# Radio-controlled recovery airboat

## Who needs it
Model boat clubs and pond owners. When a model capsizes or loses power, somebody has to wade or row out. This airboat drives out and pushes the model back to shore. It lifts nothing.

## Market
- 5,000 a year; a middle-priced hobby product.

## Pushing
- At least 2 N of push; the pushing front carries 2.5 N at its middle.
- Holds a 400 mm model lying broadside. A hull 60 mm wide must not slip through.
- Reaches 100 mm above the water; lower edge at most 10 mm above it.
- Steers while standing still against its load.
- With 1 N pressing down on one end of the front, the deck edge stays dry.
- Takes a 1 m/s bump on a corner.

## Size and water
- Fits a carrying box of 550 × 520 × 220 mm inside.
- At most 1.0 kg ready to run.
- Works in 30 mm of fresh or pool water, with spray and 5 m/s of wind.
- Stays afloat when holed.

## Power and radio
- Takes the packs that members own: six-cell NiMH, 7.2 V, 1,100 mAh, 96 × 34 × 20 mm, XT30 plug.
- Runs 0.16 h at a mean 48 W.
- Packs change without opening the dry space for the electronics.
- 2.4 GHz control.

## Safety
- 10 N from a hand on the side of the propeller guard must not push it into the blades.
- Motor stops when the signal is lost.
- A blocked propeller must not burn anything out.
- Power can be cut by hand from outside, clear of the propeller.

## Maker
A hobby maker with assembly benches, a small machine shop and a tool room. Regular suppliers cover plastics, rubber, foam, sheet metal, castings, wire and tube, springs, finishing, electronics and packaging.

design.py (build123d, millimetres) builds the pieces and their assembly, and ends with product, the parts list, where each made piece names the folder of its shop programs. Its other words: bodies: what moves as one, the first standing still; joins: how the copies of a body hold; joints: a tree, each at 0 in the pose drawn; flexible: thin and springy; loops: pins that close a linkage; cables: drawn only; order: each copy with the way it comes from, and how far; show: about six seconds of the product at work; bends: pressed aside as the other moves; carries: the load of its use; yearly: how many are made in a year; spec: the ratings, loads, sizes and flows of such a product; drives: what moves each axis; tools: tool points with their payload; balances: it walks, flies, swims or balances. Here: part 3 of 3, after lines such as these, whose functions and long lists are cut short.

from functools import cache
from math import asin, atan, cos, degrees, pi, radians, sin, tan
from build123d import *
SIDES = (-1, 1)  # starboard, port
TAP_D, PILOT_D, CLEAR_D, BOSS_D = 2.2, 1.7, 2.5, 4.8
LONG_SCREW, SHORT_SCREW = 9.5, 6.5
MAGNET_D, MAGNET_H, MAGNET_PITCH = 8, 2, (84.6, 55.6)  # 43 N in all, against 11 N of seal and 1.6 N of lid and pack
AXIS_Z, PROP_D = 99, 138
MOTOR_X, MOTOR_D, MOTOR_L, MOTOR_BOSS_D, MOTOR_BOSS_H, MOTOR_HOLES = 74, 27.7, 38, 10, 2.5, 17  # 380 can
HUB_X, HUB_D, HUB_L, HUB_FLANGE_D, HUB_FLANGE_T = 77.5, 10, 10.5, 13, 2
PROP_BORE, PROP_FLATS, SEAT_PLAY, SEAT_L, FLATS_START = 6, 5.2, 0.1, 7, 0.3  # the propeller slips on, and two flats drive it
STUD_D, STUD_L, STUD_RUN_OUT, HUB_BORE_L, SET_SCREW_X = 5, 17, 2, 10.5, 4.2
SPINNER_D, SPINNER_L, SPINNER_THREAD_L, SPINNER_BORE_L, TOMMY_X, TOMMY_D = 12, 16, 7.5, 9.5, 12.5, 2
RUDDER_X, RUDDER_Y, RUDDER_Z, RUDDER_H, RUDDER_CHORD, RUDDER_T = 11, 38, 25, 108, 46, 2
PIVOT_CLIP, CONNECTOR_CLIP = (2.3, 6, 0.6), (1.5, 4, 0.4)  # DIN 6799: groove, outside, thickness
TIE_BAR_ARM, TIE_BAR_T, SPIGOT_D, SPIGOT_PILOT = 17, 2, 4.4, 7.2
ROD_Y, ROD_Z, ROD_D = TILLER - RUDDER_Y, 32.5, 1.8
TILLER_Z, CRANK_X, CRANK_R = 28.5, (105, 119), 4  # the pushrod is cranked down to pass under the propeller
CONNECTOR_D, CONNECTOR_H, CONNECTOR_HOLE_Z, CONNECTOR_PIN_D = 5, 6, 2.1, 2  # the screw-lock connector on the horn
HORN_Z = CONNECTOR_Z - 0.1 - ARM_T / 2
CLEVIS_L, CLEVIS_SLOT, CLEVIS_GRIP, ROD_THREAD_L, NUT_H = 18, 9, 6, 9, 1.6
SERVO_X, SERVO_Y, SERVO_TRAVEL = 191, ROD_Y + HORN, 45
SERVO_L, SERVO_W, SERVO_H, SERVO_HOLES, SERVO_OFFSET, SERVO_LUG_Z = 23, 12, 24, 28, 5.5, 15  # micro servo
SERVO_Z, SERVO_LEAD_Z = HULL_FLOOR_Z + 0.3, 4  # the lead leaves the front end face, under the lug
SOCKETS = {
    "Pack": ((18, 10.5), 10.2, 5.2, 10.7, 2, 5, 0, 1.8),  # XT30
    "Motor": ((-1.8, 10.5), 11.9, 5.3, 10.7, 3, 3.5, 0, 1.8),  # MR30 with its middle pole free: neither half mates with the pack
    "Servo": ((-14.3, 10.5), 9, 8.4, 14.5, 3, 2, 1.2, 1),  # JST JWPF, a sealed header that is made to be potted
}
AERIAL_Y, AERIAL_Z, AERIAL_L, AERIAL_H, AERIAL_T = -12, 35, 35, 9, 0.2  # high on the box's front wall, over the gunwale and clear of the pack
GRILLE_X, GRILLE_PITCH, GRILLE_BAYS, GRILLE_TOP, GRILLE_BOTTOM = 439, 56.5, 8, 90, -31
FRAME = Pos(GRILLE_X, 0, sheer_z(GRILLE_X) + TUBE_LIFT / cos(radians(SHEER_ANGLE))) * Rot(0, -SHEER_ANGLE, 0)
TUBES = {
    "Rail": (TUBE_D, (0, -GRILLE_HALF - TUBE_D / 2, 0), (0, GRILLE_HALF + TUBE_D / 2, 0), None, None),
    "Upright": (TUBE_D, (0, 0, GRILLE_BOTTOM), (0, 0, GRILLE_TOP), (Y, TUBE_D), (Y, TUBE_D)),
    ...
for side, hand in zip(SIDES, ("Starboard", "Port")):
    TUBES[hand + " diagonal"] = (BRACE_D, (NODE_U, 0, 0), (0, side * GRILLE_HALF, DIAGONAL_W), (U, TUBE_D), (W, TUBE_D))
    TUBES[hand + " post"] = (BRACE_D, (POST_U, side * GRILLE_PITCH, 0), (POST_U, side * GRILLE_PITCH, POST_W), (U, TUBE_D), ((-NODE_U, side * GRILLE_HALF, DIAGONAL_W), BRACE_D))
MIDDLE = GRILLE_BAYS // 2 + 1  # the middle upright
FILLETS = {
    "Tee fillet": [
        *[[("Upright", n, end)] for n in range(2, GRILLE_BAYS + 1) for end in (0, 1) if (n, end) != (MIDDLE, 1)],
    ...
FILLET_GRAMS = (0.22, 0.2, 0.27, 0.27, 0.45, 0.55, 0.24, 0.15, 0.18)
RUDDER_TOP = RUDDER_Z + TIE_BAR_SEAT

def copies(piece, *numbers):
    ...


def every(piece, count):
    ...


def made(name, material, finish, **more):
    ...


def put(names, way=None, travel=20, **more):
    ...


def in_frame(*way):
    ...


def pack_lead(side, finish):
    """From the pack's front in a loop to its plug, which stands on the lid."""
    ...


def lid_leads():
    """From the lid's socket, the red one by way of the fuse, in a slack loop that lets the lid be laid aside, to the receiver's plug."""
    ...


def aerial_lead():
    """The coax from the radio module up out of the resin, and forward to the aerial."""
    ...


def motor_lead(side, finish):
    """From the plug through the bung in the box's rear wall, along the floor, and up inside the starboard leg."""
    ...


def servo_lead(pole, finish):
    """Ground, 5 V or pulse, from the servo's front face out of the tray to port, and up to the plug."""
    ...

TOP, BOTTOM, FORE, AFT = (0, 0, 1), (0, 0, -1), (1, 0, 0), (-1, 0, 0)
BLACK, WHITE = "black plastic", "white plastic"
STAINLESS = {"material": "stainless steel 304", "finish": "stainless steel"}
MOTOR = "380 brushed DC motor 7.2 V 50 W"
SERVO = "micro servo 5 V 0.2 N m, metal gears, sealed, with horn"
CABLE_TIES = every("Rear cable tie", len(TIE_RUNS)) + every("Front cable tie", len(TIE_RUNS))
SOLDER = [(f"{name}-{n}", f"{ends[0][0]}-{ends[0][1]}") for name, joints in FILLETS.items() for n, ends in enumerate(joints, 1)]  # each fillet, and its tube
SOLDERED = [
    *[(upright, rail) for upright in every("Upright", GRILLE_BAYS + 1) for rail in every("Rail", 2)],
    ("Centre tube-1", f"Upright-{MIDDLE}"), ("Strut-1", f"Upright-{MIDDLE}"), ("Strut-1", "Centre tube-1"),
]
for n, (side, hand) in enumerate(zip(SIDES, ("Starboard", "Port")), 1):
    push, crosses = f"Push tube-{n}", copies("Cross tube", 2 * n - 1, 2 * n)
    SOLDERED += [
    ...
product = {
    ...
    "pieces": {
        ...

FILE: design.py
        **made("Hub", "aluminium 6061-T6", "aluminium", threads=[
            {"male": True, "d": STUD_D, "pitch": 0.8, "from": [0, 0, HUB_L + STUD_L], "to": [0, 0, HUB_L + SEAT_L + STUD_RUN_OUT]},
            {"male": False, "d": 3, "pitch": 0.5, "from": [-HUB_D / 2, 0, SET_SCREW_X], "to": [0, 0, SET_SCREW_X]}]),
        **made("Spinner", "aluminium 6061-T6", "aluminium", threads=[{"male": False, "d": STUD_D, "pitch": 0.8, "from": [0, 0, 0], "to": [0, 0, SPINNER_THREAD_L]}]),
        **made("Rudder", "ABS", BLACK), **made("Rudder bracket", "acetal (POM)", BLACK), **made("Tie bar", "acetal (POM)", BLACK),
        **made("Pushrod", "stainless steel 304", "stainless steel", threads=[
            {"male": True, "d": 2, "pitch": 0.4, "from": [0, 0, 0], "to": [ROD_THREAD_L, 0, 0]}]),
        **made("Board", "FR4", "green"), **made("Receiver case", "ABS", BLACK),
        **{name: made(name, "brass C260", "brass")[name] for name in TUBES},
        **made("Float", "foam", "white foam"), **made("Sleeve", "silicone", "#7d8790 rubber"),
        "Motor can": {"bought": MOTOR, "finish": "zinc steel", "material": "steel DC01", "grams": 48, "threads": [
            {"male": False, "d": 2.5, "pitch": 0.45, "from": [0, side * MOTOR_HOLES / 2, 0], "to": [0, side * MOTOR_HOLES / 2, -3.5]} for side in SIDES]},
        "Motor rotor": {"bought": MOTOR, "finish": "steel", "material": "stainless steel 420", "grams": 23},
        "Capacitor": {"bought": "ceramic disc capacitor 100 nF 50 V", "finish": "#c98a3a plastic", "grams": 0.2},
        "Servo case": {"bought": SERVO, "finish": BLACK, "material": "ABS", "grams": 11.5},
        "Servo output": {"bought": SERVO, "finish": WHITE, "material": "PA6", "grams": 2},
        "Clevis": {"bought": "nylon snap clevis M2", "finish": WHITE, "material": "PA6", "grams": 0.3, "flexible": True, "threads": [
            {"male": False, "d": 2, "pitch": 0.4, "from": [CLEVIS_L, 0, 0], "to": [CLEVIS_L - CLEVIS_GRIP - 2, 0, 0]}]},
        "Rod connector": {"bought": "screw-lock pushrod connector for 2 mm wire, M3", "finish": "brass", "material": "brass C360", "grams": 0.8, "threads": [
            {"male": False, "d": 3, "pitch": 0.5, "from": [0, 0, CONNECTOR_H], "to": [0, 0, CONNECTOR_HOLE_Z]}]},
        "Connector clip": {"bought": f"DIN6799 {CONNECTOR_CLIP[0]}", **STAINLESS},
        "Pivot clip": {"bought": f"DIN6799 {PIVOT_CLIP[0]}", **STAINLESS},
        "Fuse": {"bought": "mini blade fuse 10 A 32 V", "finish": "red plastic", "material": "PA6", "grams": 0.6},
        "Fuse holder": {"bought": "in-line holder for a mini blade fuse 20 A", "finish": BLACK, "material": "PA6", "grams": 2},
        "Aerial": {"bought": f"self-adhesive 2.4 GHz flex aerial {AERIAL_L} x {AERIAL_H}, with 100 mm of coax and its plug", "finish": BLACK, "material": "PET", "grams": 0.5},
        "Potting": {"bought": "clear polyurethane potting resin", "finish": "clear", "material": "TPU", "grams": 15},
        **{name: {"bought": f"tin-silver solder, as {name.lower()}", "finish": "tin", "grams": grams} for name, grams in zip(FILLETS, FILLET_GRAMS)},
        "Pack": {"bought": "NiMH battery pack 7.2 V 1100 mAh, six 2/3 A cells, with end caps", "finish": "#1c2026 plastic", "grams": 130},
        "Pack pad": {"bought": "self-adhesive hook-and-loop tape 18 x 60", "finish": "black fabric", "material": "fabric", "grams": 1},
        "Strap": {"bought": "hook-and-loop strap 12 x 120", "finish": "black fabric", "material": "fabric", "grams": 1, "flexible": True},
        "Foam tape": {"bought": "double-sided foam tape 25 x 48", "finish": "grey foam", "material": "foam", "grams": 0.3},
        **{f"{row} cable tie": {"bought": f"nylon cable tie 2.2 x 80, trimmed, {row.lower()} row", "finish": BLACK, "material": "PA6", "grams": 0.14} for row in ("Rear", "Front")},
        "Clip": {"bought": "nylon P-clip 4 mm", "finish": WHITE, "material": "PA6", "grams": 0.5, "flexible": True},
        **{f"{kind} {half}": {"bought": f"{series} {half}", "finish": finish, "material": "PA6", "grams": 0.8}
           for kind, series, finish in (("Pack", "XT30 15 A", BLACK), ("Motor", "MR30 15 A", "yellow plastic"), ("Servo", "JST JWPF sealed 3-pole 3 A", WHITE)) for half in ("socket", "plug")},
        "Magnet": {"bought": f"MAGNET {MAGNET_D}x{MAGNET_H}"},
        **{f"{place} screw": {"bought": f"TAPPING {TAP_D}x{LONG_SCREW}", **STAINLESS} for place in ("Cage", "Stand", "Mount", "Bracket", "Servo", "Clip", "Wire clip")},
        "Tie bar screw": {"bought": "flanged pan-head screw for plastics 2.2 x 6.5", "material": "stainless steel 304", "finish": "blackened steel", "grams": 0.4, "threads": [
            {"male": True, "d": TAP_D, "pitch": -1, "from": [0, 0, 0], "to": [0, 0, -SHORT_SCREW]}]},
        # The motor's screws and the set screws go in with thread-locker
        "Motor screw": {"bought": "ISO7045 M2.5x5", **STAINLESS},
        "Set screw": {"bought": "ISO4026 M3x4", **STAINLESS},
        "Lock nut": {"bought": "ISO4032 M2", **STAINLESS},
        "Washer": {"bought": "ISO7089 M5", **STAINLESS},
    },
    "bodies": {
        "boat": ["Hull bottom-1"],
        "propeller": ["Motor rotor-1", "Hub-1", "Set screw-1", "Propeller-1", "Washer-1", "Spinner-1"],
        "horn": ["Servo output-1"],
        "pushrod": ["Pushrod-1", "Lock nut-1", "Clevis-1", "Rod connector-1", "Connector clip-1", "Set screw-2"],
        "starboard rudder": ["Rudder-1", "Tie bar screw-1", *copies("Pivot clip", 1, 2)],
        "tie bar": ["Tie bar-1"],
        "port rudder": ["Rudder-2", "Tie bar screw-2", *copies("Pivot clip", 3, 4)],
    },
    "joins": [
        ["Deck-1", "Hull bottom-1", "glue"],  # gap-filling methacrylate, on the rim and over the lip's lap
        *[[name, "Hull bottom-1", "glue"] for name in (*every("Side foam", 2), "Stern foam-1", "Servo tray-1", "Foam tape-1")],
        *[[name, "Deck-1", "glue"] for name in ("Bow foam-1", "Aerial-1", *every("Step", 2), *every("Magnet", 4))],
        *[[name, "Lid-1", "glue"] for name in ("Lid seal-1", "Pack pad-1", "Pack socket-2", "Fuse holder-1", *every("Lid rail", 2), *copies("Magnet", 5, 6, 7, 8))],
        *[[f"Magnet-{n + 4}", f"Magnet-{n}", "magnet"] for n in range(1, 5)],
        ["Pack-1", "Pack pad-1", "glue"],  # hook and loop, which a hand peels apart
        *[["Strap-1", name, "tie"] for name in every("Lid rail", 2)],  # each end turns round a rail and closes on itself by hook and loop
        ["Front cage-1", "Rear cage-1", "glue"],  # epoxy
        *[[name, "Front cage-1", "tie"] for name in CABLE_TIES],
        *[["Receiver case-1", name, "glue"] for name in ("Foam tape-1", "Potting-1")], ["Board-1", "Potting-1", "glue"],
        *[[f"{kind} socket-1", "Board-1", "solder"] for kind in SOCKETS],
        # Plugs and fuse are held by their sprung contacts, and pulled by hand
        *[[f"{kind} plug-1", f"{kind} socket-1", "press"] for kind in SOCKETS], ["Pack plug-2", "Pack socket-2", "press"], ["Fuse-1", "Fuse holder-1", "press"],
        ["Capacitor-1", "Motor can-1", "solder"], ["Heat sink-1", "Motor can-1", "clamp"],
        *[[a, b, "solder"] for a, b in SOLDERED + SOLDER],  # tin-silver, in a jig; too cool to soften the tubes
        *[[clip, name, "clamp"] for clip, name in zip(every("Clip", 4), (*every("Push tube", 2), "Centre tube-1", "Centre tube-1"))],
        *[[f"Sleeve-{n}", f"Cross tube-{n}", "press"] for n in range(1, 5)],  # hose, stretched on by hand
    ],
    "joints": [
        {"name": "propeller", "type": "hinge", "on": "boat", "moves": "propeller", "at": [MOTOR_X, 0, AXIS_Z], "axis": FORE},
        {"name": "steering", "type": "hinge", "on": "boat", "moves": "horn", "at": [SERVO_X, SERVO_Y, SERVO_Z + SERVO_H], "axis": TOP, "range": [-SERVO_TRAVEL, SERVO_TRAVEL]},
        {"name": "pushrod", "type": "hinge", "on": "horn", "moves": "pushrod", "at": [SERVO_X, ROD_Y, HORN_Z], "axis": TOP},
        {"name": "starboard rudder", "type": "hinge", "on": "boat", "moves": "starboard rudder", "at": [RUDDER_X, -RUDDER_Y, RUDDER_Z], "axis": TOP},
        {"name": "tie bar", "type": "hinge", "on": "starboard rudder", "moves": "tie bar", "at": [RUDDER_X - TIE_BAR_ARM, -RUDDER_Y, RUDDER_TOP], "axis": TOP},
        {"name": "port rudder", "type": "hinge", "on": "boat", "moves": "port rudder", "at": [RUDDER_X, RUDDER_Y, RUDDER_Z], "axis": TOP},
    ],
    "loops": [
        {"between": ["pushrod", "starboard rudder"], "at": [RUDDER_X, ROD_Y, TILLER_Z], "axis": TOP},
        {"between": ["tie bar", "port rudder"], "at": [RUDDER_X - TIE_BAR_ARM, RUDDER_Y, RUDDER_TOP], "axis": TOP},
    ],
    "bends": [["Bellows-1", "Pushrod-1"]],
    "drives": [
        {"joint": "propeller", "by": ["Motor can-1", "Motor rotor-1"], "rated": 0.025, "peak": 0.07, "speed": 72000},  # about 2.3 N of thrust
        {"joint": "steering", "by": ["Servo case-1", "Servo output-1"], "rated": 0.1, "peak": 0.2, "speed": 500},
    ],
    "tools": [{"on": f"Upright-{MIDDLE}", "at": list(FRAME.position), "payload_kg": 0}],  # the load floats and is only pushed, see "carries"
    "balances": True,  # it swims
    # 7.2 V rail: the pack, 6.6 A mean and 17 A at stall, by its leads and the XT30 plug (30 A peak) on the lid, then by the lid's leads,
    #   a 10 A blade fuse under the lid, which can be changed, and a second XT30 plug to the board.
    #   Motor: MOSFET Q1 with freewheel diode D1, by the MR30 plug (30 A peak) and the two motor leads. It runs ahead only.
    # 5 V rail: regulator U1, 0.8 A. Servo, with its own driver and potentiometer: supply and pulse by the JST JWPF plug and the servo lead.
    # 3.3 V rail: regulator U2, 20 mA, for the radio module. Its aerial hangs on the coax. It reads the pack through a divider,
    #   the current through shunt R8 and amplifier U4, and the heat of Q1 through thermistor R10.
    # Blocked propeller: the module holds the motor's current to 9 A, and cuts it after half a second of that, or at 85 C, until the throttle is let go.
    # Stop: the pack's plug is the isolator. It stands outside on the lid, 145 ahead of the blades, and cuts both drives whatever Q1 does.
    #   The module drops the throttle when the signal is lost, and a pull-down holds the MOSFET off until it drives it.
    "cables": [
        pack_lead(1, "red rubber"), pack_lead(-1, "black rubber"), *lid_leads(), motor_lead(1, "#5a1512 rubber"), motor_lead(-1, "black rubber"),
        servo_lead(-1, "#5a3418 plastic"), servo_lead(0, "red plastic"), servo_lead(1, "orange plastic"), aerial_lead(),
    ],
    "order": [
        put("Hull bottom-1"),
        put([*every("Side foam", 2), "Stern foam-1"], TOP, 45),
        # Servo and receiver drop into the open hull; for repair they come out through the hatch
        {"group": "servo", "steps": [
            put("Servo tray-1"), put(["Servo case-1", "Servo output-1"], (0, 1, 0)), put(every("Servo screw", 2), TOP),
            put("Rod connector-1", TOP, 10), put("Connector clip-1", AFT, 8)]},
        put("@servo", TOP, 45),
        {"group": "receiver", "steps": [
            put("Receiver case-1"),
            {"group": "board", "steps": [put("Board-1"), put([f"{kind} socket-1" for kind in SOCKETS], TOP, 10)]},
            # The resin covers the module's socket and test pads, so the module is programmed and the aerial's coax plugged on before it is poured;
            # the aerial then hangs on its coax until the deck is on
            put("@board", TOP), put("Potting-1", in_place="poured"), put("Foam tape-1", BOTTOM)]},
        put("@receiver", TOP, 45), put("Servo plug-1", TOP, 30),
        {"group": "deck", "steps": [
            put("Deck-1"), put("Bow foam-1", BOTTOM, 30), put(every("Magnet", 4), TOP),
            put("Step-1", path=[[0, -4, 0], [0, 0, 30]]), put("Step-2", path=[[0, 4, 0], [0, 0, 30]]),
            put("Bellows-1", AFT, 10)]},
        put("@deck", TOP, 45), put("Aerial-1", path=[[-20, 0, 0], [0, 0, 20]]),
        put(every("Rudder bracket", 2), TOP), put(every("Bracket screw", 2), TOP),
        put("Motor stand-1", TOP), put(every("Stand screw", 4), TOP),

        # The motor comes with its leads, their bung and their plug; the plug is fed through the port, and the bung follows it
        {"group": "motor", "steps": [
            put("Motor mount-1"), put(["Motor can-1", "Motor rotor-1"], AFT, 35), put(every("Motor screw", 2), FORE), put("Capacitor-1", AFT, 10)]},
        put("@motor", TOP), put(every("Mount screw", 2), TOP), put("Heat sink-1", AFT, 28),
        put("Motor plug-1", TOP, 30), put("Lead bung-1", AFT, 10), put("Clip-5", TOP), put("Wire clip screw-1", TOP),
        put("Hub-1", FORE, 15), put("Set screw-1", TOP), put("Propeller-1", FORE, 22), put("Washer-1", FORE, 12), put("Spinner-1", FORE, 12),
        {"group": "cage", "steps": [
            put("Front cage-1"), put("Rear cage-1", AFT, 10), put("Cage band-1", AFT, 80), put(CABLE_TIES, in_place="tied")]},
        put("@cage", TOP, 110), put(every("Cage screw", 6), TOP, 12),
        {"group": "link", "steps": [put("Pushrod-1"), put("Lock nut-1", AFT, 10), put("Clevis-1", AFT, 10)]},
        put("@link", AFT, 195),
        put(every("Rudder", 2), path=[[0, 0, 6], [-30, 0, 0]]),
        put(copies("Rudder bracket", 3, 4), TOP, 10), put(copies("Bracket screw", 3, 4), TOP), put(every("Pivot clip", 4), AFT, 15),
        put("Set screw-2", TOP),  # through the hatch, with horn and rudders at neutral
        put("Tie bar-1", TOP), put(every("Tie bar screw", 2), TOP),
        {"group": "frame", "steps": [
            put("Rail-1"), put(every("Upright", GRILLE_BAYS + 1), in_frame(0, 0, 1)), put("Rail-2", in_frame(0, 0, 1)),
            put("Strut-1", in_frame(-1, 0, 0), 10), put("Starboard diagonal-1", in_frame(0, 0, -1), 10), put("Port diagonal-1", in_frame(0, 0, -1), 10),
            put(["Starboard post-1", "Port post-1"], in_frame(0, 0, -1), 10),
            put("Outrigger brace-1", in_frame(-1, -1, 0), 10), put("Outrigger brace-2", in_frame(-1, 1, 0), 10),
            put([*every("Push tube", 2), "Centre tube-1"], in_frame(-1, 0, 0), 80),
            put(copies("Cross tube", 1, 2), (0, -1, 0), 100), put(copies("Cross tube", 3, 4), (0, 1, 0), 100),
            put("Stringer-1", (0, -1, 0), 55), put("Stringer-2", (0, 1, 0), 55),
            *[put(every(name, len(joints)), in_place="poured") for name, joints in FILLETS.items()],
            put(every("Clip", 4), in_frame(-1, 0, 0), 40)]},
        put("@frame", in_frame(1, 0, 1), 60), put(every("Clip screw", 4), in_frame(0, 0, 1), 12),
        put("Float-1", (0, -1, 0), 50), put("Float-2", (0, 1, 0), 50),
        put(copies("Sleeve", 1, 2), (0, -1, 0)), put(copies("Sleeve", 3, 4), (0, 1, 0)),
        {"group": "hatch", "steps": [
            put("Lid-1"), put("Lid seal-1", BOTTOM, 10), put([*copies("Magnet", 5, 6, 7, 8), "Fuse holder-1"], BOTTOM, 10), put("Fuse-1", BOTTOM, 10),
            put([*every("Lid rail", 2), "Pack pad-1", "Pack socket-2"], TOP, 15), put("Pack-1", TOP), put("Strap-1", in_place="tied")]},
        put("Pack plug-1", TOP, 30), put("@hatch", TOP, 30),
        put("Pack plug-2", TOP),  # last, with the hatch shut, since it makes the boat live
    ],
    "show": [
        {"move": {"propeller": 1080}, "seconds": 1.2, "steady": True},
        {"move": {"propeller": 2520, "steering": SERVO_TRAVEL}, "seconds": 1.3, "steady": True},
        {"move": {"propeller": 4680, "steering": -SERVO_TRAVEL}, "seconds": 2, "steady": True},
        {"move": {"propeller": 6120, "steering": 0}, "seconds": 1.5, "steady": True},
    ],
    "carries": [{"on": [f"Upright-{MIDDLE}"], "newtons": 2.5, "way": AFT}],  # full thrust against the pushed boat
    "spec": {
        "size": [479, 456, 190],
        "grams": 840,
        "volts": 7.2, "watts": 48, "run_hours": 0.16,
        "work": [{"drive": "steering", "by": "motor", "out": "starboard rudder", "travel": 70, "newtons": 50, "rated": 100}],
        "loads": [{"joint": "propeller", "newton_metres": 0.09}],  # the motor's own stall, with no loss in pack and leads
    },
}
